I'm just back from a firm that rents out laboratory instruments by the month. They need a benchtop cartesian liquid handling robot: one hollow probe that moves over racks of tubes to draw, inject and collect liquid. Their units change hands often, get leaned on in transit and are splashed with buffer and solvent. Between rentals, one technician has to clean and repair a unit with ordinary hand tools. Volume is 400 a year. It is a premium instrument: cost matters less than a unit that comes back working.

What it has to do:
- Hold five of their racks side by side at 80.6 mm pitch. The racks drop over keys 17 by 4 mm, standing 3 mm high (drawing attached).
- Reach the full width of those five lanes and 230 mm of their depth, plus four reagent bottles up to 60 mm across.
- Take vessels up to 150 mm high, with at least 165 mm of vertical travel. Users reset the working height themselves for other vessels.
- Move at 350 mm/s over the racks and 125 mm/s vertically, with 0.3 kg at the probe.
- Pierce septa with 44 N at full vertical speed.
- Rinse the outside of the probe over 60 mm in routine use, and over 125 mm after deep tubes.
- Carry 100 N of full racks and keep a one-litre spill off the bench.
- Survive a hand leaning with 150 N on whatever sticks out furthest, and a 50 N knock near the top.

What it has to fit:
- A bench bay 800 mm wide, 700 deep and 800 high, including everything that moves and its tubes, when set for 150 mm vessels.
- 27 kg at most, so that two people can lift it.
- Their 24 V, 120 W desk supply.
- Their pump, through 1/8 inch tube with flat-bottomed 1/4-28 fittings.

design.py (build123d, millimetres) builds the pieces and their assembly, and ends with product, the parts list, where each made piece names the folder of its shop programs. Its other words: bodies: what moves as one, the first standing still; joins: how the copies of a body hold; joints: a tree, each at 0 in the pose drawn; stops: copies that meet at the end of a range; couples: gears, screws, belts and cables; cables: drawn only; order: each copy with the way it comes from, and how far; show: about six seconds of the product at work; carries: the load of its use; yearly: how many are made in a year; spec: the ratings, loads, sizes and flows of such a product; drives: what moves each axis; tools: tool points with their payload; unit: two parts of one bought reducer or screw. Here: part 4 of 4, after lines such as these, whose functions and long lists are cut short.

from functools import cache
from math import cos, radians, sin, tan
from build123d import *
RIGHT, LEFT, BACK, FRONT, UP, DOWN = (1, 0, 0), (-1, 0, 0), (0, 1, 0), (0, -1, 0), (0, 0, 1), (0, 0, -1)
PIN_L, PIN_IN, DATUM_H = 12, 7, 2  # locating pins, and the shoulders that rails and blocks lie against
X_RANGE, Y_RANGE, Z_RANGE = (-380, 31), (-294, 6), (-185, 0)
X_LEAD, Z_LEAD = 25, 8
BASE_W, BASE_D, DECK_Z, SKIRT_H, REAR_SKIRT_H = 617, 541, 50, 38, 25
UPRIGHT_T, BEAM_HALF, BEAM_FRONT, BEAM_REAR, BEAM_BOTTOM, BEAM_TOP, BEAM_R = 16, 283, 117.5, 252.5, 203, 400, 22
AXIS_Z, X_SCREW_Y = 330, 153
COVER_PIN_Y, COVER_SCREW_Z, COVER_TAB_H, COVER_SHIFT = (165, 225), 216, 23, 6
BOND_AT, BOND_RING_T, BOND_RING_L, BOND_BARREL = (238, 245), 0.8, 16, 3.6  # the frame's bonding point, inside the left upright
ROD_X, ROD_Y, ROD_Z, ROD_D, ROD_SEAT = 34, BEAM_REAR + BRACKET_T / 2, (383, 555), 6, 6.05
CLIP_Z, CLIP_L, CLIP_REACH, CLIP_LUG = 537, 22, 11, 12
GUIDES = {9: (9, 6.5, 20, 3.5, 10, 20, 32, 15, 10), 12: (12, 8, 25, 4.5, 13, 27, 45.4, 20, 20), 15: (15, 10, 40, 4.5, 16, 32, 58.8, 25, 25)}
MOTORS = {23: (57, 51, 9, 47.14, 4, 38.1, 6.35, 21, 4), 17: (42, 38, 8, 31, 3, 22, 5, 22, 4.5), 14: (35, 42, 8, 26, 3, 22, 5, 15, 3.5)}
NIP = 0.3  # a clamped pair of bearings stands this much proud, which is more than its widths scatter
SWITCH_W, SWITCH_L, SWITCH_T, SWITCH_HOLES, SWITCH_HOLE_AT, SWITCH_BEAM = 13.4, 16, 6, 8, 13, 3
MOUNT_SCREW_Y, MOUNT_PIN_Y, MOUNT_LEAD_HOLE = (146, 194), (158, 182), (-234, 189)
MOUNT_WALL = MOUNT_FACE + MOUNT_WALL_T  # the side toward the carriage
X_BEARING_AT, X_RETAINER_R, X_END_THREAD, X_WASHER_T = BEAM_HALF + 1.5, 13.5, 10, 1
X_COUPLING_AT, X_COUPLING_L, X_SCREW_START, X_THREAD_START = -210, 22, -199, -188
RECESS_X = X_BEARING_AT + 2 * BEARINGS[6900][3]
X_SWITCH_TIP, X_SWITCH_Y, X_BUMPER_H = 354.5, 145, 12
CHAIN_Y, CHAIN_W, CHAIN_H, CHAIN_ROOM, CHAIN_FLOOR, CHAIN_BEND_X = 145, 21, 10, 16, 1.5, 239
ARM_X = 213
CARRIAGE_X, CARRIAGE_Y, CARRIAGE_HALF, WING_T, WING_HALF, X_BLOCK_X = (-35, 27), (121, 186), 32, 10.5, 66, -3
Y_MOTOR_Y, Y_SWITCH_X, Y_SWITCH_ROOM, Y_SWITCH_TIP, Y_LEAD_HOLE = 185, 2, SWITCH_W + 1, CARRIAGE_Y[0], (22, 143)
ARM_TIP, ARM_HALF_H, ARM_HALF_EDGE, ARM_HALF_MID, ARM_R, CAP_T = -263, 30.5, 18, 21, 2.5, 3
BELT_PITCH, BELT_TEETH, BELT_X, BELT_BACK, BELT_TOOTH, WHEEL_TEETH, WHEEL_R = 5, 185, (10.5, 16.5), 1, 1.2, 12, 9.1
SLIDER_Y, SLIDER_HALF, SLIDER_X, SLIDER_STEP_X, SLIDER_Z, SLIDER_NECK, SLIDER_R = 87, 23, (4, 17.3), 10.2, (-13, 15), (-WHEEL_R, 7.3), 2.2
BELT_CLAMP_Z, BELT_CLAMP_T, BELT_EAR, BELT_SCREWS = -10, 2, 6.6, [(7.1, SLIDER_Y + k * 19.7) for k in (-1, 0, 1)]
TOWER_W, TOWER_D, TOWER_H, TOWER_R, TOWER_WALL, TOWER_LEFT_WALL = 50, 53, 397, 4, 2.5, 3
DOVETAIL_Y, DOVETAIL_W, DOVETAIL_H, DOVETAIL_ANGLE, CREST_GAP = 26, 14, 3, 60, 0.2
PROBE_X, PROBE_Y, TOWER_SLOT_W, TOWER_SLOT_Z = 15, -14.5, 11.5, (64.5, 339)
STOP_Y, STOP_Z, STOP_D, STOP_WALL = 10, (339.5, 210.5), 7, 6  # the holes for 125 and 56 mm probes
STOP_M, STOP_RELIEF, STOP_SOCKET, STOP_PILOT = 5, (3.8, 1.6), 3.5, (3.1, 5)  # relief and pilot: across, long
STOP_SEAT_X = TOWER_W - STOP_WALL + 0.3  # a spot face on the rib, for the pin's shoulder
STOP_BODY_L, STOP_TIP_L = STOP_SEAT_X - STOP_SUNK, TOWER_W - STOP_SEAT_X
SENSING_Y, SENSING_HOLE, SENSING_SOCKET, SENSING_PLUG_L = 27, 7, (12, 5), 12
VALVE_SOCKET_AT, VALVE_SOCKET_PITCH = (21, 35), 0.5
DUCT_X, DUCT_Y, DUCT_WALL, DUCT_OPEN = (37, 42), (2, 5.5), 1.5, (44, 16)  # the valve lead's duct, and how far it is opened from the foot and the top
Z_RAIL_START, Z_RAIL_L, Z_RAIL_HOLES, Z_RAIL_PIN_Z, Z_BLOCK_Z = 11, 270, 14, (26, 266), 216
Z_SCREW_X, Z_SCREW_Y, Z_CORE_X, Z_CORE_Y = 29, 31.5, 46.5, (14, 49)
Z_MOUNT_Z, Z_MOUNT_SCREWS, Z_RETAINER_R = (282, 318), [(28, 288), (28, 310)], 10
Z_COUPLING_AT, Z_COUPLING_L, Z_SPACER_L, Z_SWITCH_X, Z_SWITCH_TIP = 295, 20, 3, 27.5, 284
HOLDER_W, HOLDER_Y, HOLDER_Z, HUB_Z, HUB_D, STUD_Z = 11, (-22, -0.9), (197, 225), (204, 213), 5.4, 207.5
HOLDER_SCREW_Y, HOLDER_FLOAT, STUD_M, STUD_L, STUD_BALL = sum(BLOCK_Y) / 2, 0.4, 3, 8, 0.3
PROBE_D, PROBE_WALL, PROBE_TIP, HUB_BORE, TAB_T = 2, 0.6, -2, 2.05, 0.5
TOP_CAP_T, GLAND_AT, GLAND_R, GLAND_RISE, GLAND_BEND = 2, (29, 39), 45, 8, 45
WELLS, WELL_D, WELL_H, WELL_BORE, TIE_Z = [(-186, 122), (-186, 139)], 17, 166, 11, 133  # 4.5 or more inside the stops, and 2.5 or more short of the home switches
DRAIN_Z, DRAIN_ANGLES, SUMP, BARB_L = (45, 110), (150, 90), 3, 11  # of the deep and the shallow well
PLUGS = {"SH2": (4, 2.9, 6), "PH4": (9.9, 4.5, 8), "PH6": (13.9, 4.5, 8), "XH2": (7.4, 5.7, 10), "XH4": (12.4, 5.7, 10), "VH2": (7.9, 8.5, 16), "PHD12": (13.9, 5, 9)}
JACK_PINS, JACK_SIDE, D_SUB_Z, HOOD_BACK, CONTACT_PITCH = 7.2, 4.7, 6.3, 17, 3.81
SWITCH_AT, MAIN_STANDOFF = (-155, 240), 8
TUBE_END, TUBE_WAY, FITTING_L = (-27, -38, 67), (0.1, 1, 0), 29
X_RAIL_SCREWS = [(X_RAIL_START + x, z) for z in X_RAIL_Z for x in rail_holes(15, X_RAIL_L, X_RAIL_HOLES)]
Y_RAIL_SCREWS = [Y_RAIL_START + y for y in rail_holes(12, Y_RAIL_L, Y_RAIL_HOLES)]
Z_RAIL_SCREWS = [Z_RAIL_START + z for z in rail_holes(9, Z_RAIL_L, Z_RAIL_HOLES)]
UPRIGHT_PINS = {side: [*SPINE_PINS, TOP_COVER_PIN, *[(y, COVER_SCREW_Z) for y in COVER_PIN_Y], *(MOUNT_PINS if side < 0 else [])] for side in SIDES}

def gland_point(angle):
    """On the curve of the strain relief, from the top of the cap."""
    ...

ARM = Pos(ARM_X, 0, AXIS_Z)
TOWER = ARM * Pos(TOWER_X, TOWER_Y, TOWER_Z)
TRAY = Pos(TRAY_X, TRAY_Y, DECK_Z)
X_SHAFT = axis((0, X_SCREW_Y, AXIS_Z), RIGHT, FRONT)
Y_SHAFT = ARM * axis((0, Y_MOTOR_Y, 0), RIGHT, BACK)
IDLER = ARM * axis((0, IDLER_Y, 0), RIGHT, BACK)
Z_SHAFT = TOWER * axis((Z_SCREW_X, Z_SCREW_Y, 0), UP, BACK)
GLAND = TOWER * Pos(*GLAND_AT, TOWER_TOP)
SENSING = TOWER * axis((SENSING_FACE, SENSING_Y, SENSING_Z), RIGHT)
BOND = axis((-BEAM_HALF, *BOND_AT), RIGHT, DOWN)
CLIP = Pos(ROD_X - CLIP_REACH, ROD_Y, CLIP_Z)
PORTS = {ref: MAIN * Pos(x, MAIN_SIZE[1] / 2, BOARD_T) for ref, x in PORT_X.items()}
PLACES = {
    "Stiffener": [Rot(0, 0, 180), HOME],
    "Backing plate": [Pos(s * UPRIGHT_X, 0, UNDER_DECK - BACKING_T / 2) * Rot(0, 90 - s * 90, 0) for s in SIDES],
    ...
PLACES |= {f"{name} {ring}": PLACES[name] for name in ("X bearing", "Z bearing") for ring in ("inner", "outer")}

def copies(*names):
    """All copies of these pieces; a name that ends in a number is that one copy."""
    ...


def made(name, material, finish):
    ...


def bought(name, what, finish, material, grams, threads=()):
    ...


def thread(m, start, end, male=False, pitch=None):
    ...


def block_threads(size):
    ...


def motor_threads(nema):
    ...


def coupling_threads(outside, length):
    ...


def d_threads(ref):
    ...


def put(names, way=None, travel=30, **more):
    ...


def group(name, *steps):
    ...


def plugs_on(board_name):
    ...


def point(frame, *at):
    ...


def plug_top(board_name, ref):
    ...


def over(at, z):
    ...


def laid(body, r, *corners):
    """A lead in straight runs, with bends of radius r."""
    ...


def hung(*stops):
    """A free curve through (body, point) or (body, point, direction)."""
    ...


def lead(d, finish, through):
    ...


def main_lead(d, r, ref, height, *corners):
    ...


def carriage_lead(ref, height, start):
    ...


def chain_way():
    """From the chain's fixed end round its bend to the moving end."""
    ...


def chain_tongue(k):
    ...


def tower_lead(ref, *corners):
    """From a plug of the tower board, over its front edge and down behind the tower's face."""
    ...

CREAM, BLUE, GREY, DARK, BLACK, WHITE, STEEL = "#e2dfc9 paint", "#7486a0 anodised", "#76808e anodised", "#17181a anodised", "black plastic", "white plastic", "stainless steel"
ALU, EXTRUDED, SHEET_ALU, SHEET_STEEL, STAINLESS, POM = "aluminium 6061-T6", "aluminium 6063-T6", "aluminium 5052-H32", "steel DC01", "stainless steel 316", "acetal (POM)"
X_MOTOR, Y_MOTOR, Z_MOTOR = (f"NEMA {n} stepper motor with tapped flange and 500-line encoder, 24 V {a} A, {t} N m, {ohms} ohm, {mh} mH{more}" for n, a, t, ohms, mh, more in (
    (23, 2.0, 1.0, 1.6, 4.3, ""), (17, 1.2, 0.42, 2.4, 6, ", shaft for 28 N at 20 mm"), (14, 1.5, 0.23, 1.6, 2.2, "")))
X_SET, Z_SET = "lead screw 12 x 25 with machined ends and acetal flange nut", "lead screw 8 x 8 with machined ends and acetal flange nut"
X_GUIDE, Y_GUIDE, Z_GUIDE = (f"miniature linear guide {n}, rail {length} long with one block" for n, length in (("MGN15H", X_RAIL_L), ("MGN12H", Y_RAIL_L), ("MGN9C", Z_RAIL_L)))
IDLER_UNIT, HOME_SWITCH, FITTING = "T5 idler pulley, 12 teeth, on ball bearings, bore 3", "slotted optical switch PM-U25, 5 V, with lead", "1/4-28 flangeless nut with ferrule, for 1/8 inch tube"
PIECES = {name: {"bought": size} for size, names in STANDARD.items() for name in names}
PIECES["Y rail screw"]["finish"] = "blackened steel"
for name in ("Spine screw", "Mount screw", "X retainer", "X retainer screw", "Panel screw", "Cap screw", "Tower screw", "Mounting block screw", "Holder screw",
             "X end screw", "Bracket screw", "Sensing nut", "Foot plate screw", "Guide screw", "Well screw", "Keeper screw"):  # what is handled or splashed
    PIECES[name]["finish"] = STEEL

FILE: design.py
for piece in (
    *[made(n, SHEET_STEEL, CREAM) for n in ("Base", "Stiffener", "Deck rib")],
    *[made(n, SHEET_ALU, CREAM) for n in ("Top cover", "Lower cover", "Rear panel")],
    *[made(n, ALU, GREY) for n in ("Left upright", "Right upright")],
    *[made(n, ALU, BLUE) for n in ("Root flange", "Y end cap", "Z bar")],
    *[made(n, ALU, "aluminium") for n in ("Idler block", "Tower clamp", "Clamp jaw", "Mounting block", "Foot plate", "Guide foot")],
    *[made(n, ALU, DARK) for n in ("X motor mount", "X carriage", "Y slider", "Z spine", "Z motor mount", "Z foot block", "Z carriage", "Rail keeper")],
    made("Spine", EXTRUDED, DARK), made("Y housing", EXTRUDED, "#8a95a5 anodised"), made("Tower housing", EXTRUDED, BLUE),
    made("Belt clamp", SHEET_STEEL, "zinc steel"), made("Top cap", SHEET_ALU, BLUE), made("Display overlay", "PET", "#c9c9c6 plastic"),
    made("Drip pan", "aluminium 3003-H14", "#566170 anodised"), made("Locator plate", SHEET_ALU, GREY), *[made(n, SHEET_ALU, "#8391a6 anodised") for n in ("Bottle holder", "Divider")],
    *[made(n, POM, WHITE) for n in ("Probe holder", "Guide insert", "Deep well", "Shallow well")],
    *[made(n, STAINLESS, STEEL) for n in ("Probe", "Probe hub", "Sensing tab")],
    *[made(n, "FR4", "green plastic") for n in ("Main board", "Display board", "Carriage board", "Tower board")],
    made("Backing plate", SHEET_STEEL, CREAM), made("Idler nut", "mild steel S235", "zinc steel"), made("Chain tray", SHEET_ALU, "aluminium"),
    made("Rod bracket", ALU, "aluminium"), made("Support rod", "stainless steel 304", STEEL), made("Tray pin", "stainless steel 303", STEEL), *[made(n, STAINLESS, STEEL) for n in ("Deep standpipe", "Shallow standpipe")],
    made("Stop pin", "stainless steel 303", STEEL),
    bought("Foot", "rubber instrument foot 32 x 20 with steel washer, for M5", "#3c4248 rubber", "rubber", 20),
    bought("X rail", X_GUIDE, STEEL, STEEL, 490), bought("X block", X_GUIDE, STEEL, STEEL, 92, block_threads(15)),
    bought("Y rail", Y_GUIDE, STEEL, STEEL, 225), bought("Y block", Y_GUIDE, "blackened steel", STEEL, 54, block_threads(12)),
    bought("Z rail", Z_GUIDE, STEEL, STEEL, 102), bought("Z block", Z_GUIDE, STEEL, STEEL, 16, block_threads(9)),
    bought("X motor", X_MOTOR, "black paint", "steel", 480, motor_threads(23)), bought("X rotor", X_MOTOR, STEEL, "steel", 190),
    bought("Y motor", Y_MOTOR, "black paint", "steel", 220, motor_threads(17)), bought("Y rotor", Y_MOTOR, STEEL, "steel", 75),
    bought("Z motor", Z_MOTOR, "black paint", "steel", 160, motor_threads(14)), bought("Z rotor", Z_MOTOR, STEEL, "steel", 55),
    bought("X lead screw", X_SET, "blackened steel", STEEL, 365, [thread(4, (0, 0, RECESS_X - NIP), (0, 0, RECESS_X - NIP - X_END_THREAD))]),
    bought("X nut", X_SET, BLACK, POM, 9),
    bought("Z lead screw", Z_SET, STEEL, STEEL, 94), bought("Z nut", Z_SET, BLACK, POM, 2),
    bought("X coupling", "beam coupling 19 x 22, bores 6.35 and 8", DARK, "aluminium", 13, coupling_threads(19, X_COUPLING_L)),
    bought("Z coupling", "beam coupling 16 x 20, bores 6 and 5", "aluminium", "aluminium", 9, coupling_threads(16, Z_COUPLING_L)),
    bought("X end washer", "DIN 9021 washer for M4, 12 across", STEEL, STEEL, 0.8), bought("Z spacer", "steel spacer ring 6 x 8.5 x 3", STEEL, STEEL, 0.7),
    bought("Y pulley", "T5 timing pulley, 12 teeth, bore 5", "aluminium", "aluminium", 8, [thread(3, (7.5, 0, BELT_X[1] + 4.7), (2, 0, BELT_X[1] + 4.7))]),
    bought("Idler", IDLER_UNIT, "aluminium", "aluminium", 6), bought("Idler hub", IDLER_UNIT, STEEL, "steel", 1),
    bought("Belt", "T5 toothed belt, 6 wide, cut to 925, polyurethane with steel cords", "black rubber", "rubber", 13),
    *[bought(f"{a} home switch", HOME_SWITCH, BLACK, "PBT-GF30", 2) for a in "XYZ"],
    bought("Spacer", "nylon spacer 3.2 x 6 x 5", WHITE, "PA6", 0.2), bought("Chain spacer", "nylon spacer 3.2 x 6 x 16", WHITE, "PA6", 0.4),
    bought("Chain end", "end bracket with strain relief, for a cable chain of 7 x 16 inside and bend radius 18", BLACK, "PA6", 2),
    bought("Sensing stud", "stainless spring plunger M3 x 8 with ball, 3 N", STEEL, STEEL, 0.3, [thread(STUD_M, (0, 0, STUD_BALL + STUD_L), (0, 0, STUD_BALL), True)]),
    *[bought(f"Plug {kind}", f"JST {kind.rstrip('0123456789')} connector, {kind.lstrip('SPHDXV')} poles, keyed header with plug", WHITE, "PA6", 0.1 if kind == "SH2" else 1) for kind in PLUGS],
    bought("DC inlet", "DC jack 5.5 x 2.5 for boards, 24 V 5 A", BLACK, "PBT-GF30", 3),
    bought("Contact terminals", "terminal block header, 8 poles at 3.81, right-angle", "green plastic", "PA6", 4),
    bought("Contact plug", "screw terminal plug, 8 poles at 3.81", "green plastic", "PA6", 6),
    bought("Ethernet socket", "XPort serial-to-Ethernet module with RJ45 socket, 3.3 V", STEEL, "brass", 10),
    bought("Serial socket", "D-sub connector, 9 poles, right-angle, M3 inserts", STEEL, "steel", 9, d_threads("J4")),
    bought("Tower socket", "D-sub connector, 15 poles, right-angle, M3 inserts", STEEL, "steel", 12, d_threads("J5")),
    bought("Tower plug", "D-sub plug, 15 poles, in a right-angle hood", "grey plastic", "ABS", 25),
    bought("Digits", "two-digit seven-segment LED display", "#23201f plastic", "PC", 2), bought("Lamp", "LED 3 mm on a spacer, 2 V 10 mA", "#3a4438 plastic", "PC", 0.3),
    bought("Sensing socket", "2.5 mm jack socket for boards, moulded body", BLACK, "PBT-GF30", 0.5), bought("Sensing plug", "2.5 mm jack plug, moulded on its lead", BLACK, "PVC", 1),
    bought("Valve socket", "M5 round panel socket, 2 insulated poles, 1 A, with 420 mm of sheathed two-core lead and JST SH plug", STEEL, "brass", 1.5, [thread(5, (0, 0, 0), (0, 0, -5), True, VALVE_SOCKET_PITCH)]),
    bought("Strain relief", "cable gland M12 with spiral bend guard", BLACK, "PA6", 6, [thread(12, (0, 0, 0), (0, 0, -8), True, 1.5)]),
    bought("Gland nut", "lock nut M12 x 1.5 for cable glands", BLACK, "PA6", 1, [thread(12, (0, 0, 0), (0, 0, 4), pitch=1.5)]),
    bought("Cable clip", "cable clip for a 6 mm support rod", "aluminium", "aluminium", 6, [thread(3, (CLIP_REACH, CLIP_LUG / 2, 0), (CLIP_REACH, ROD_D / 2, 0))]),
    bought("Ring terminal", "toothed ring terminal M4, crimped on the bonding lead", "tin", "brass", 0.8),
    bought("Pad", "conductive rubber foot 12 x 2, with conductive adhesive", "black rubber", "rubber", 0.3),
    bought("Cable tie", "cable tie 3 x 150", BLACK, "PA6", 0.4),
    bought("Probe fitting", FITTING, "#9a7748 plastic", "PPS-GF40", 1, [thread(6.35, (0, 0, 0), (0, 0, 17), True)]), bought("Pump fitting", FITTING, WHITE, POM, 1),
    bought("Tray seal", "FKM sealing washer 8 x 13 x 2", "black rubber", "rubber", 0.3),
    bought("Drain barb", "hose barb M5 for 4 mm tube, with sealant on its thread", WHITE, "PP", 0.3, [thread(5, (0, 0, 0), (0, 0, -3), True)]),
):
    PIECES |= piece
PIECES["Stop pin"]["threads"] = [thread(STOP_M, (0, 0, -STOP_RELIEF[1]), (0, 0, -STOP_TIP_L), True)]
PIECES["Tower housing"]["threads"] = [thread(STOP_M, (STOP_SEAT_X, STOP_Y, z), (TOWER_W, STOP_Y, z)) for z in STOP_Z]

MAIN_PORTS = ("DC inlet", "Contact terminals", "Ethernet socket", "Serial socket", "Tower socket")
X_HIDDEN = [k for k, (x, _) in enumerate(X_RAIL_SCREWS) if abs(x - ARM_X - X_BLOCK_X) < GUIDES[15][6] / 2 + 3]
Y_HIDDEN = [k for k, y in enumerate(Y_RAIL_SCREWS) if abs(y - SLIDER_Y) < GUIDES[12][6] / 2 + 3]
Z_HIDDEN = [k for k, z in enumerate(Z_RAIL_SCREWS) if abs(z - Z_BLOCK_Z) < GUIDES[9][6] / 2 + 3]


def rail_screws(name, hidden, way, aside):
    """The screws that a block covers go in with the block pushed along."""
    screws = copies(name)
    return put([c for k, c in enumerate(screws) if k not in hidden], way), put([screws[k] for k in hidden], way, aside=aside)


def drain_way(k):
    return cos(radians(DRAIN_ANGLES[k])), sin(radians(DRAIN_ANGLES[k])), 0


def bearing(name, k):
    return f"{name} inner-{k}", f"{name} outer-{k}"


X_RATIO, Z_RATIO = 360 / X_LEAD, 360 / Z_LEAD
LEFT_PINS, RIGHT_PINS = copies("Upright pin")[:len(UPRIGHT_PINS[-1])], copies("Upright pin")[len(UPRIGHT_PINS[-1]):]
# The rod's clip holds this arch above the tower's cap; it is long enough for the far corners of the travel
ARCH = [("tower", (238, 88, 696), (-1, -0.7, 0.3)), ("tower", (190, 10, 694)), ("tower", (125, -30, 686), (-1, 0.1, 0)), ("frame", (30, 160, 695), (-0.15, 1, -0.25)),
        *[("frame", point(CLIP, 0, 0, z), DOWN) for z in (CLIP_L, -CLIP_L, -140)]]
TUBE_LOOP = [("probe", (251, 30, 529)), ("probe", (265, 10, 561)), ("tower", (317, -10, 549)), ("tower", (369, -25, 539)), ("tower", (378, -10, 556)), ("tower", (353, 30, 598))]
TUBE_TAIL = [(-10, 275, 330), (-52, 278, 250), (-62, 275, 169), (-53, 275, 135), (-20, 275, 117), (22, 275, 125), (65, 275, 172), (105, 276, 215), (160, 276, 222), (215, 275, 200), (232, 272, 140), (255, 268, 95), (328, 255, 80), (370, 185, 72), (360, 112, 72), (332, 50, 75), (314, -5, 78), (288, -60, 78),
             (225, -120, 68), (156, -146, 64), (73, -143, 64), (5, -103, 66)]
DRAINS = [[(-150, 66, 96), (-146, 108, 80), (-98, 150, 68), (0, 185, 56), (110, 215, 54), (210, 250, 54), (296, 259, 55), (340, 215, 55), (355, 135, 55), (314, 92, 55), (268, 112, 56), (225, 165, 56)],
          [(-112, 92, 158), (-90, 126, 122), (-31, 160, 90), (50, 205, 64), (130, 245, 55), (210, 262, 55), (296, 267, 56), (348, 220, 56), (365, 135, 56), (318, 83, 56), (265, 102, 64), (215, 150, 78)]]
Y_SWITCH_LEAD = [*[(Y_SWITCH_X + SWITCH_T / 2, y, 0) for y in (Y_SWITCH_TIP + SWITCH_L, Y_LEAD_HOLE[1])], (*Y_LEAD_HOLE, 0), (*Y_LEAD_HOLE, -40), (Y_LEAD_HOLE[0], 163, -56)]
TO_RINSE = point(TRAY, *WELLS[0]) - point(TOWER, PROBE_X, PROBE_Y)
TOWER_PLUG_TOP = point(PORTS["J5"], 0, 11, 34)
STOP_LINK = [point(PORTS["J2"], 3 * CONTACT_PITCH + x, y, 4) for x, y in ((CONTACT_PITCH / 2, 12.5), (3.5, 17.5), (0, 21), (-3.5, 17.5), (-CONTACT_PITCH / 2, 12.5))]

product = {
    "name": "Cartesian liquid handler",
    "yearly": 400,
    "pieces": PIECES,
    "bodies": {
        "frame": copies("Base"),
        "X screw": copies("X rotor", "X coupling", "X set screw", "X lead screw", "X bearing inner", "X end washer", "X end screw"),
        "arm": copies("X block", "X carriage", "X block screw", "X nut", "X nut screw", "X flag", "Y motor", "Y motor screw", "Y home switch", "Y switch screw", "Spacer", "Carriage board",
                      "Carriage board screw", "Chain spacer", "Chain end-2", "Chain spacer screw", "Root flange", "Root pin", "Root screw", "Y housing", "Housing screw", "Y rail", "Y rail screw",
                      "Idler block", "Idler nut", "Tension screw", "Idler hub", "Idler axle", "Belt", "Y bumper", "Y end cap", "End cap screw", *plugs_on("carriage")),
        "Y pulley": copies("Y rotor", "Y pulley", "Y set screw"),
        "Y idler": copies("Idler"),
        "tower": copies("Y block", "Y slider", "Slider screw", "Belt clamp", "Belt screw", "Tower clamp", "Clamp dowel", "Clamp screw", "Jaw pin", "Clamp jaw", "Jaw screw", "Tower housing", "Z spine",
                        "Tower screw", "Z rail", "Z rail pin", "Z rail screw", "Z motor mount", "Z foot block", "Z frame screw", "Z motor", "Z motor screw", "Z bearing outer", "Z retainer", "Z retainer screw",
                        "Z home switch", "Z switch screw", "Z bumper", "Z top bumper", "Stop pin", "Valve socket", "Top cap", "Cap screw", "Tower standoff", "Tower board", "Tower board screw", "Strain relief",
                        "Sensing socket", "Sensing plug", "Gland nut", "Foot plate", "Foot plate screw", "Guide insert", "Guide foot", "Guide screw", *plugs_on("tower")),
        "Z screw": copies("Z rotor", "Z coupling", "Z set screw", "Z lead screw", "Z bearing inner", "Z spacer"),
        "probe": copies("Z block", "Z carriage", "Z block screw", "Z nut", "Z nut screw", "Z flag", "Z bar", "Z bar screw", "Mounting block", "Mounting block screw", "Probe holder",
                        "Holder screw", "Probe", "Probe hub", "Probe fitting", "Sensing stud", "Sensing tab", "Sensing nut"),
    },
    # The set screws, the idler's axle and the screws of the moving bodies go in with threadlocker, but not the jaw screw, holder screw or stop pin
    "joins": [
        *[[c, "Base-1", "weld"] for c in copies("Stiffener", "Deck rib")],  # spot welds on the laps, stitch welds to the skirts
        *[[c, "Base-1", "weld"] for c in copies("Backing plate")],  # spot welds
        *[[c, "Bottle holder-1", "weld"] for c in copies("Divider")],  # plug welds
        *[[c, f"Stiffener-{k // 2 + 1}", "press"] for k, c in enumerate(copies("Foot nut"))],
        *[[c, "Base-1", "press"] for c in copies("Deck nut")],
        *[[c, "Lower cover-1", "press"] for c in copies("Cover nut", "Main standoff", "Display standoff", "Chain standoff")],
        *[[c, "Chain tray-1", "press"] for c in copies("Chain nut")],
        *[[c, "Left upright-1", "press"] for c in LEFT_PINS], *[[c, "Right upright-1", "press"] for c in RIGHT_PINS],
        ["X flag-1", "X carriage-1", "press"], *[[c, "Y housing-1", "press"] for c in copies("Root pin")], *[[c, "Z spine-1", "press"] for c in copies("Z rail pin")],
        *[[c, "Top cap-1", "press"] for c in copies("Tower standoff")],
        *[[c, "Tower clamp-1", "press"] for c in copies("Jaw pin", "Clamp dowel")],
        *[[c, "X lead screw-1", "press"] for c in copies("X bearing inner")],
        *[[c, "Z lead screw-1", "press"] for c in copies("Z bearing inner")],
        ["Z flag-1", "Z carriage-1", "press"], ["Deep standpipe-1", "Deep well-1", "press"], ["Shallow standpipe-1", "Shallow well-1", "press"],
        ["Contact plug-1", "Contact terminals-1", "press"], ["Sensing plug-1", "Sensing socket-1", "press"], ["Power switch-1", "Rear panel-1", "snap"],
        *[[c, "Main board-1", "solder"] for c in copies(*MAIN_PORTS, *plugs_on("main"))],
        *[[c, "Display board-1", "solder"] for c in copies("Digits", "Lamp", *plugs_on("display"))],
        *[[c, "Carriage board-1", "solder"] for c in plugs_on("carriage")],
        *[[c, "Tower board-1", "solder"] for c in copies("Sensing socket", *plugs_on("tower"))],
        ["Probe hub-1", "Probe-1", "solder"],  # silver-brazed by torch with a cadmium-free filler
        ["Display overlay-1", "Lower cover-1", "glue"], ["X bumper-1", "X motor mount-1", "glue"], ["X bumper-2", "Right upright-1", "glue"],
        ["Y bumper-1", "Idler block-1", "glue"], ["Y bumper-2", "X carriage-1", "glue"], ["Z bumper-1", "Z foot block-1", "glue"], ["Z top bumper-1", "Top cap-1", "glue"],
        *[[c, "Locator plate-1", "glue"] for c in copies("Pad")],
        *[[c, "Drip pan-1", "rests"] for c in copies("Pad")], ["Bottle holder-1", "Locator plate-1", "rests"],
        *[["Cable tie-1", c, "tie"] for c in copies("Deep well", "Shallow well")],
        ["Clamp jaw-1", "Tower housing-1", "clamp"],  # the tower's height is set here by hand, along its scale; kept as one body
    ],
    "joints": [
        {"name": "X", "type": "slide", "on": "frame", "moves": "arm", "at": [ARM_X, X_SCREW_Y, AXIS_Z], "axis": RIGHT, "range": X_RANGE},
        {"name": "Y", "type": "slide", "on": "arm", "moves": "tower", "at": [ARM_X, SLIDER_Y, AXIS_Z], "axis": BACK, "range": Y_RANGE},
        {"name": "Z", "type": "slide", "on": "tower", "moves": "probe", "at": point(TOWER, PROBE_X, DOVETAIL_Y, Z_BLOCK_Z), "axis": UP, "range": Z_RANGE},
        {"name": "X screw", "type": "hinge", "on": "frame", "moves": "X screw", "at": point(X_SHAFT, 0, 0, X_BEARING_AT), "axis": RIGHT},
        {"name": "Y pulley", "type": "hinge", "on": "arm", "moves": "Y pulley", "at": point(Y_SHAFT, 0, 0, BELT_X[0]), "axis": RIGHT},
        {"name": "Y idler", "type": "hinge", "on": "arm", "moves": "Y idler", "at": point(IDLER, 0, 0, BELT_X[0]), "axis": RIGHT},
        {"name": "Z screw", "type": "hinge", "on": "tower", "moves": "Z screw", "at": point(Z_SHAFT, 0, 0, Z_MOUNT_Z[0]), "axis": UP},
    ],
    "stops": [
        {"joint": "X", "at": X_RANGE[0], "between": ["X carriage-1", "X bumper-1"]}, {"joint": "X", "at": X_RANGE[1], "between": ["X carriage-1", "X bumper-2"]},
        {"joint": "Y", "at": Y_RANGE[0], "between": ["Y slider-1", "Y bumper-1"]}, {"joint": "Y", "at": Y_RANGE[1], "between": ["Y slider-1", "Y bumper-2"]},
        {"joint": "Z", "at": Z_RANGE[0], "between": ["Z carriage-1", "Z bumper-1"]}, {"joint": "Z", "at": Z_RANGE[1], "between": ["Z bar-1", "Stop pin-1"]},
    ],
    "couples": [
        # The lead screws and their nuts are drawn without their threads
        {"follows": "X screw", "drive": "X", "ratio": -X_RATIO, "between": ["X lead screw-1", "X nut-1"], "unit": True},
        {"follows": "Z screw", "drive": "Z", "ratio": -Z_RATIO, "between": ["Z lead screw-1", "Z nut-1"], "unit": True},
        # The belt's teeth pull the Y slider by its comb, onto which the belt clamp squeezes them; the belt is drawn still on the arm
        {"follows": "Y pulley", "drive": "Y", "ratio": 360 / (WHEEL_TEETH * BELT_PITCH), "between": ["Y pulley-1", "Belt clamp-1"], "belt": "Belt-1"},
        {"follows": "Y idler", "drive": "Y pulley", "between": ["Idler-1", "Y pulley-1"], "belt": "Belt-1"},
    ],
    # Peak at standstill: in microsteps a motor gives its catalogue torque x the driver's crest current / (1.414 x its rated current). Rated at full speed, less 12 to 15% for iron and detent.
    # X: 1.5 A, 0.53 N m standing; at 840 rpm 24 V still drive 1.0 A of it in phase, for 0.30 N m; 25 lead, 70% efficient.
    # Y: 1.2 A, 0.30 N m standing and 0.26 at 350 rpm, on a 19.1 wheel.
    # Z: 1.4 A, 0.152 N m standing and 0.133 at 940 rpm, where its low-inductance winding needs 20 V for the full current; 8 lead, 55% efficient.
    # That is 30% over the 44 N of piercing at full speed, and a stall stays under the 78 N at which the probe bows, even at 64% efficiency.
    # X and Y home on their switches. Z homes slowly against the stop pin, where its encoder sees it stall, or on its switch when the pin is out.
    "drives": [
        {"joint": "X", "by": ["X motor-1", "X rotor-1"], "rated": 52, "peak": 93, "speed": 350},
        {"joint": "Y", "by": ["Y motor-1", "Y rotor-1"], "rated": 27, "peak": 31, "speed": 350},
        {"joint": "Z", "by": ["Z motor-1", "Z rotor-1"], "rated": 57, "peak": 65, "speed": 125},
    ],
    "tools": [{"on": "Probe-1", "at": point(TOWER, PROBE_X, PROBE_Y, PROBE_TIP), "payload_kg": 0.3}],
    # 24 V 5 A: the desk supply plugs into inlet J1, fuse F1, power switch on J6, to the main board.
    # Motor rail 24 V 3.6 A: through relay K1 and inrush limiter R14 (9 A at most). The stop loop on terminals J2.1 and J2.2 feeds the relay's coil and the
    # drivers' sleep and reset inputs, so opening it cuts all three drivers in two ways. The controller reads both loop and rail, and so finds a welded contact.
    # Suppressor D4, behind the relay, keeps that rail under 42 V when an axis is pushed by hand and its motor generates.
    # 5 V 1 A: converter U2, for the controller U1, the encoders, the home switches, the display and the level sensing. 3.3 V 0.3 A: regulator U3, for Ethernet J3.
    # X: driver A1 (1.5 A), J7, motor lead; encoder lead to J8; home switch lead to J9.
    # Y: driver A2 (1.2 A), J11, flat cable in the cable chain, carriage board J1; from there J2 motor, J3 encoder, J4 home switch.
    # Z: driver A3 (1.4 A), J5, tower cable, tower board J1; from there J2 motor, J3 encoder, J4 home switch. J5 on that board is the level sensing socket.
    # Every motor has an XH plug, and every encoder and home switch a PH plug with the same supply pins, so no motor lead fits a 5 V header.
    # Valve, 24 V 0.2 A: motor rail, resettable fuse F3, tower cable, tower board J6 and switch Q1 (1.2 A), valve socket. No pole of either socket touches the tower.
    # Rear contacts: inputs J2.3 and J2.5 bear 24 V and static (suppressor, 22k, clamp, filter); output J2.8, 24 V 0.5 A, is a self-protected switch behind fuse F2.
    # Level sensing: the probe lies at 0 V, behind a suppressor, a series resistor, a blocking capacitor and a clamp. Its return is the frame: ground goes from J13 by the
    # bonding lead to the left upright, and on by masked screw seats, the deck, the tray pins, the pan and the conductive pads to the locator plate.
    # One plated screw hole each in the main and the tower board grounds the lower cover and the tower.
    # Display and lamps: J10, display lead, display board J1. There are no brakes and no fan.
    "cables": [
        main_lead(3, 9.5, "J7", 250, (-235, 134.5, AXIS_Z - MOTORS[23][0] / 2), (-235, 134.5, 250)),
        main_lead(2.5, 8, "J8", 244, (-276.5, 135.5, AXIS_Z - MOTORS[23][0] / 2), (-276.5, 135.5, 244)),
        main_lead(2, 7, "J9", 234, *[(MOUNT_WALL + SWITCH_T / 2, X_SWITCH_Y, z) for z in (X_SWITCH_TIP + SWITCH_L, 382)], (*MOUNT_LEAD_HOLE, 382), (*MOUNT_LEAD_HOLE, 234)),
        main_lead(2.5, 8, "J10", plug_top("display", "J1").Z, plug_top("display", "J1"), plug_top("display", "J1") + Vector(0, 24, 0)),
        main_lead(3, 9.5, "J6", SWITCH_AT[1], (SWITCH_AT[0], BEAM_REAR - 17.1, SWITCH_AT[1]), (SWITCH_AT[0], plug_top("main", "J6").Y, SWITCH_AT[1])),
        {**main_lead(2, 7, "J13", BOND_AT[1], *[point(BOND, 0, -BOND_RING_L - run, BOND_BARREL / 2) for run in (0, 10)]), "finish": "green plastic"},  # bonding lead
        lead(1, "red plastic", hung(("frame", STOP_LINK[0], BACK), *[("frame", at) for at in STOP_LINK[1:-1]], ("frame", STOP_LINK[-1], FRONT))),  # closes the stop loop; a stop button takes its place
        # The bought cable chain, 16 links of 16.7, carries the flat cable. Its bend rolls at half the arm's speed; it is drawn as a round sleeve whose bend stands
        lead(CHAIN_H, BLACK, hung(*chain_way())),
        lead(1, "grey plastic", hung(("frame", plug_top("main", "J11"), UP), ("frame", chain_tongue(0), RIGHT), *chain_way(), ("arm", chain_tongue(1), LEFT), ("arm", plug_top("carriage", "J1"), UP))),
        lead(2.2, BLACK, carriage_lead("J2", 273, point(ARM, -38.5, 168, -MOTORS[17][0] / 2))),
        lead(2.2, BLACK, carriage_lead("J3", 268, point(ARM, -38.5, 173, -MOTORS[17][0] / 2))),
        lead(2, BLACK, laid("arm", 6, *[point(ARM, *at) for at in Y_SWITCH_LEAD], over(plug_top("carriage", "J4"), AXIS_Z + Y_SWITCH_LEAD[-1][2]), plug_top("carriage", "J4"))),
        tower_lead("J2", (24, 4.5, 354), (24, Z_CORE_Y[0], 354)),
        tower_lead("J3", (31.5, 4.5, 364), (31.5, Z_CORE_Y[0], 364)),
        tower_lead("J4", (Z_SWITCH_X, 3.5, 328), (Z_SWITCH_X, 11, 310), (Z_SWITCH_X, 11, Z_SWITCH_TIP + SWITCH_L)),
        tower_lead("J6", (sum(DUCT_X) / 2, sum(DUCT_Y) / 2, VALVE_SOCKET_AT[1]), (36.5, *VALVE_SOCKET_AT), (TOWER_W - 8, *VALVE_SOCKET_AT)),  # down the duct
        lead(6.5, "grey rubber", hung(("tower", plug_top("tower", "J1"), UP), ("tower", point(GLAND, *gland_point(0)), UP), ("tower", point(GLAND, *gland_point(GLAND_BEND)), (-1, 0, 1)),
                                      *ARCH, ("frame", over(TOWER_PLUG_TOP, 330), DOWN), ("frame", TOWER_PLUG_TOP, DOWN))),
        lead(9.5, "#d8d8d2 plastic", hung(*ARCH)),  # spiral wrap, which binds the transfer tube to the tower cable; drawn as a plain sleeve
        lead(1.2, "#b9b4a6 plastic", hung(("probe", point(TOWER, PROBE_X, HOLDER_Y[0] - 6.5, STUD_Z + 6), FRONT), ("probe", point(TOWER, PROBE_X, HOLDER_Y[0] - 13, STUD_Z + 16), UP),
                                          *[(body, Vector(at) + Vector(0, -2.2, 0)) for body, at in TUBE_LOOP[:-1]], ("tower", point(SENSING, 0, -7, 40)), ("tower", point(SENSING, 0, 0, SENSING_PLUG_L), LEFT))),  # level sensing
        lead(3, "#dfe6ea plastic", hung(("probe", point(TOWER, PROBE_X, PROBE_Y, HUB_Z[1] + FITTING_L), UP), *TUBE_LOOP, ("tower", (303, 108, 648)), ("tower", (275, 102, 684)), *ARCH,
                                        *[("frame", at) for at in TUBE_TAIL], ("frame", TUBE_END, TUBE_WAY))),  # transfer tube
        *[lead(7, "black rubber", hung(("frame", point(barb, 0, 0, BARB_L), drain_way(k)), *[("frame", at) for at in DRAINS[k]])) for k, barb in enumerate(PLACES["Drain barb"])],
    ],
    "order": [
        put("Base"), put("Backing plate", DOWN, 50), put("Deck nut", DOWN, 50),
        *[step for k in (1, 2) for step in (group(f"stiffener {k}", put(f"Stiffener-{k}"), put([f"Foot nut-{2 * k - 1}", f"Foot nut-{2 * k}"], UP)), put(f"@stiffener {k}", DOWN, 50))],
        put("Deck rib", DOWN, 50), put("Foot", DOWN), put("Foot screw", DOWN),
        group("left upright", put("Left upright"), put(LEFT_PINS, RIGHT), put("Ring terminal", RIGHT), put("Bonding screw", RIGHT)), put("@left upright", UP), put(copies("Upright screw")[:3], DOWN, 60),
        group("X motor", put("X motor mount"), put(["X motor", "X rotor"], LEFT, 90), put("X motor screw", RIGHT), put("X coupling", RIGHT), put("X set screw-1", FRONT),
              put("X home switch", RIGHT), put("X switch screw", RIGHT), put("X bumper-1", RIGHT)),
        put("@X motor", path=[[PIN_L - PIN_IN + 0.5, 0, 0], [0, -100, 0]]), put("Mount screw", LEFT, 40),
        group("carriage board", put("Carriage board"), put(plugs_on("carriage"), DOWN)),
        group("carriage", put("X carriage"), put("X flag", LEFT), put("Y bumper-2", FRONT), put(["Y motor", "Y rotor"], LEFT, 70), put("Y motor screw", RIGHT), put("Y pulley", RIGHT), put("Y set screw", BACK),
              put("Y home switch", RIGHT), put("Y switch screw", RIGHT), put(["X lead screw", "X nut"], LEFT, 130), put("X nut screw", LEFT, 40)),
        group("right upright", put("Right upright"), put(RIGHT_PINS, LEFT)),

        # The beam is built on the bench. Each X bearing is pressed by its inner ring, with the lead screw's bare left end on the anvil; its outer ring slides in the upright.
        group("beam", put("Spine"), put(["X rail-1", "X block-1"], FRONT), put(["X rail-2", "X block-2"], FRONT),
              *rail_screws("X rail screw", X_HIDDEN, FRONT, {c: [-100, 0, 0] for c in copies("X block")}), put("Rail keeper", path=[[0, 0, 12], [0, -40, 0]]), put("Keeper screw", FRONT),
              put("@carriage", path=[[20, 0, 0], [0, -100, 0]]), put("X block screw", FRONT, 70),
              put("Spacer", DOWN), put("@carriage board", DOWN, 40), put("Carriage board screw", DOWN, 40), put("Chain spacer", DOWN), put("Chain end-2", DOWN), put("Chain spacer screw", DOWN, 40),
              put("@right upright", RIGHT, 40), put(copies("Spine screw")[2:], RIGHT, 40), put("X bumper-2", LEFT, 10),
              put(bearing("X bearing", 1), RIGHT), put(bearing("X bearing", 2), RIGHT), put("X end washer", RIGHT), put("X end screw", RIGHT), put("X retainer", RIGHT), put("X retainer screw", RIGHT)),
        put("@beam", RIGHT), put(copies("Spine screw")[:2], LEFT, 40), put(copies("Upright screw")[3:], DOWN, 60), put("X set screw-2", FRONT, 50),
        group("main board", put("Main board"), put([*MAIN_PORTS, *plugs_on("main")], UP)),
        group("display", put("Display board"), put(["Digits", "Lamp"], FRONT), put(plugs_on("display"), BACK)),
        group("chain tray", put("Chain tray"), put("Chain nut", DOWN), put("Chain end-1", UP), put("Chain end screw", UP)),
        group("lower cover", put("Lower cover"), put("Cover nut", FRONT, 10), put(["Main standoff", "Chain standoff"], DOWN), put("Display standoff", FRONT), put("Display overlay", FRONT),
              put("@display", BACK), put("Display screw", BACK), put("@main board", UP, 100), put("Main board screw", UP, 100), put("@chain tray", UP, 80), put("Chain tray screw", UP, 80)),
        put("@lower cover", path=[[0, -COVER_SHIFT, 0], [0, 0, -110], [0, -160, 0]]),
        group("Y guide", put(["Y rail", "Y block"]), put("Y slider", RIGHT), put("Slider screw", RIGHT)),
        group("idler block", put("Idler block"), put("Y bumper-1", BACK)),
        group("clamp", put("Tower clamp"), put("Jaw pin", FRONT), put("Clamp dowel", LEFT)),
        group("arm", put("Y housing"), put("Root pin", BACK), put("Root flange", BACK), put("Housing screw", BACK), put("@Y guide", FRONT, 400),
              *rail_screws("Y rail screw", Y_HIDDEN, RIGHT, {c: [0, -100, 0] for c in copies("Y block", "Y slider", "Slider screw")}),
              put("Idler nut", FRONT, 40), put("@idler block", FRONT, 40), put(["Idler", "Idler hub"], path=[[0, 25, 0], [40, 0, 0]]), put("Idler axle", RIGHT, 50)),
        # The belt clamp slides in along the channel's floor, under the belt, and its screws go in through the arm's underside.
        # The tension screw then sets the belt to 20 N, where its free strand sounds 44 Hz, and the idler's axle is tightened.
        # That is the working pull, so no strand slackens in use; both together bend the motor's shaft with 0.38 N m, of the 0.56 that it is rated for.
        put("@arm", FRONT), put("Root screw", FRONT), put("Belt", in_place="threaded"), put("Belt clamp", path=[[0, 0, SLIDER_Z[0] - BELT_CLAMP_Z - 0.2], [0, -400, 0]]), put("Belt screw", DOWN),
        put("Tension screw", FRONT, 40), put("@clamp", RIGHT), put("Clamp screw", RIGHT), put("Y end cap", FRONT), put("End cap screw", DOWN),
        put("Top cover", UP, 120),
        group("rear panel", put("Rear panel"), put("Power switch", BACK)), put("@rear panel", BACK), put("Panel screw", BACK),
        put("Rod bracket", BACK), put("Bracket screw", BACK), put("Support rod", UP), put("Cable clip", UP, 40), put("Rod screw", BACK),
        group("Z carriage", put("Z carriage"), put("Z flag", UP), put("Z bar", LEFT), put("Z bar screw", RIGHT)),
        group("Z motor", put(["Z motor", "Z rotor"]), put("Z coupling", DOWN), put("Z set screw-2", BACK)),
        group("Z head", put("Z motor mount"), put("@Z motor", UP, 40), put("Z motor screw", DOWN, 50), put("Z home switch", FRONT), put("Z switch screw", FRONT)),
        group("Z foot", put("Z foot block"), put("Z bumper", UP)),
        # Each Z bearing is pressed by its inner ring up to its shoulder, with the lead screw's other end bare on the anvil; head and foot then slide over the outer rings.
        # The retainers' screws go in with the carriage run down, before the foot closes the way.
        group("Z drive", put("Z spine"), put("Z rail pin", LEFT), put(["Z rail", "Z block"], RIGHT), *rail_screws("Z rail screw", Z_HIDDEN, RIGHT, {"Z block-1": [0, 0, -80]}),
              put("@Z carriage", RIGHT), put("Z block screw", RIGHT), put(["Z lead screw", "Z nut"], UP, 280), put("Z nut screw", UP, 80),
              put(bearing("Z bearing", 1), UP), put(bearing("Z bearing", 2), UP), put(bearing("Z bearing", 3), DOWN), put("Z spacer", UP),
              put("@Z head", UP, 120), put(copies("Z frame screw")[:2], LEFT), put("Z retainer", DOWN),
              put("Z retainer screw", DOWN, aside={c: [0, 0, Z_RANGE[0]] for c in copies("Z block", "Z carriage", "Z block screw", "Z nut", "Z nut screw", "Z flag", "Z bar", "Z bar screw")}),
              put("@Z foot", DOWN), put(copies("Z frame screw")[2:], LEFT), put("Z set screw-1", BACK)),
        group("tower board", put("Tower board"), put(["Sensing socket", *plugs_on("tower")], UP)),
        group("cap", put("Top cap"), put("Tower standoff", UP), put("Strain relief", UP), put("Gland nut", DOWN), put("Z top bumper", DOWN), put("@tower board", DOWN), put("Tower board screw", DOWN)),
        group("probe", put("Probe"), put("Probe hub", UP)),
        # The valve socket's small plug and sheathed lead pass through its hole, and are drawn up the duct until the lead lies taut; its spare 35 mm stay above the board.
        # The holder's screw is tightened last, with the slide down and the probe in the insert: its key passes the guide foot and the foot plate.
        group("tower", put("Tower housing"), put("@Z drive", UP, 410), put("Tower screw", LEFT), put("Stop pin", LEFT, 60), put("Valve socket", RIGHT), put("@cap", UP, 40), put("Cap screw", UP),
              put("Foot plate", DOWN), put("Foot plate screw", DOWN), put("Guide insert", DOWN), put("Guide foot", DOWN), put("Guide screw", DOWN), put("Mounting block", FRONT), put("Mounting block screw", FRONT),
              put("Probe holder", DOWN), put("@probe", UP, 240), put("Probe fitting", UP), put("Holder screw", DOWN, 40)),
        put("@tower", path=[[0, -2, 0], [60, 0, 0]]), put("Clamp jaw", FRONT, 70), put("Jaw screw", FRONT, 70),
        put("Sensing stud", FRONT), put("Sensing tab", FRONT), put("Sensing nut", FRONT), put("Sensing plug", RIGHT),
        put("Tower plug", BACK), put("Plug screw", BACK), put("Contact plug", BACK),
        put("Drip pan", FRONT, 360), put("Tray seal", UP), put("Tray pin", UP),
        group("plate", put("Locator plate"), put("Pad", DOWN), put("Deep well", UP), put("Shallow well", UP), put("Well screw", DOWN), put(["Deep standpipe", "Shallow standpipe"], UP, 150),
              *[put(c, drain_way(k)) for k, c in enumerate(copies("Drain barb"))], put("Cable tie", in_place="tied")),
        put("@plate", path=[[0, 0, 17], [0, -360, 0]]),
        group("bottle holder", put("Bottle holder"), put("Divider", UP, 40)), put("@bottle holder", UP, 60),
        put("Pump fitting", FRONT),
    ],
    "show": [
        {"move": {"X": -180, "Y": -160}, "seconds": 0.9}, {"move": {"Z": -170}, "seconds": 1.4}, {"move": {"Z": 0}, "seconds": 1.4},
        {"move": {"X": round(TO_RINSE.X, 1), "Y": round(TO_RINSE.Y, 1)}, "seconds": 0.9}, {"move": {"Z": -150}, "seconds": 1.2}, {"move": {"Z": 0}, "seconds": 1.2},
        {"move": {"X": -20, "Y": -280}, "seconds": 1.2}, {"move": {"X": 0, "Y": 0}, "seconds": 0.9},
    ],
    "carries": [{"on": ["Locator plate-1"], "newtons": 100}],  # five full racks
    "spec": {"size": [BASE_W, BASE_D, None], "grams": 21500, "volts": 24, "watts": 120,
             "flows": [{"of": "water", "bar": 2, "in": point(TOWER, PROBE_X, PROBE_Y, HUB_Z[1] + FITTING_L - 1), "out": point(TOWER, PROBE_X, PROBE_Y, PROBE_TIP + 2), "bore": 0.8}],
             "loads": [{"on": "Probe holder-1", "newtons": 44, "way": UP},  # piercing
                       {"on": "Y housing-1", "newtons": 150, "way": DOWN, "at": point(ARM, 0, ARM_TIP + 20, ARM_HALF_H)},  # a hand leaning on the arm's tip
                       {"on": "Tower housing-1", "newtons": 50, "way": LEFT, "at": point(TOWER, TOWER_W, DOVETAIL_Y, TOWER_H - 30)}]},  # a knock at the tower's top
}
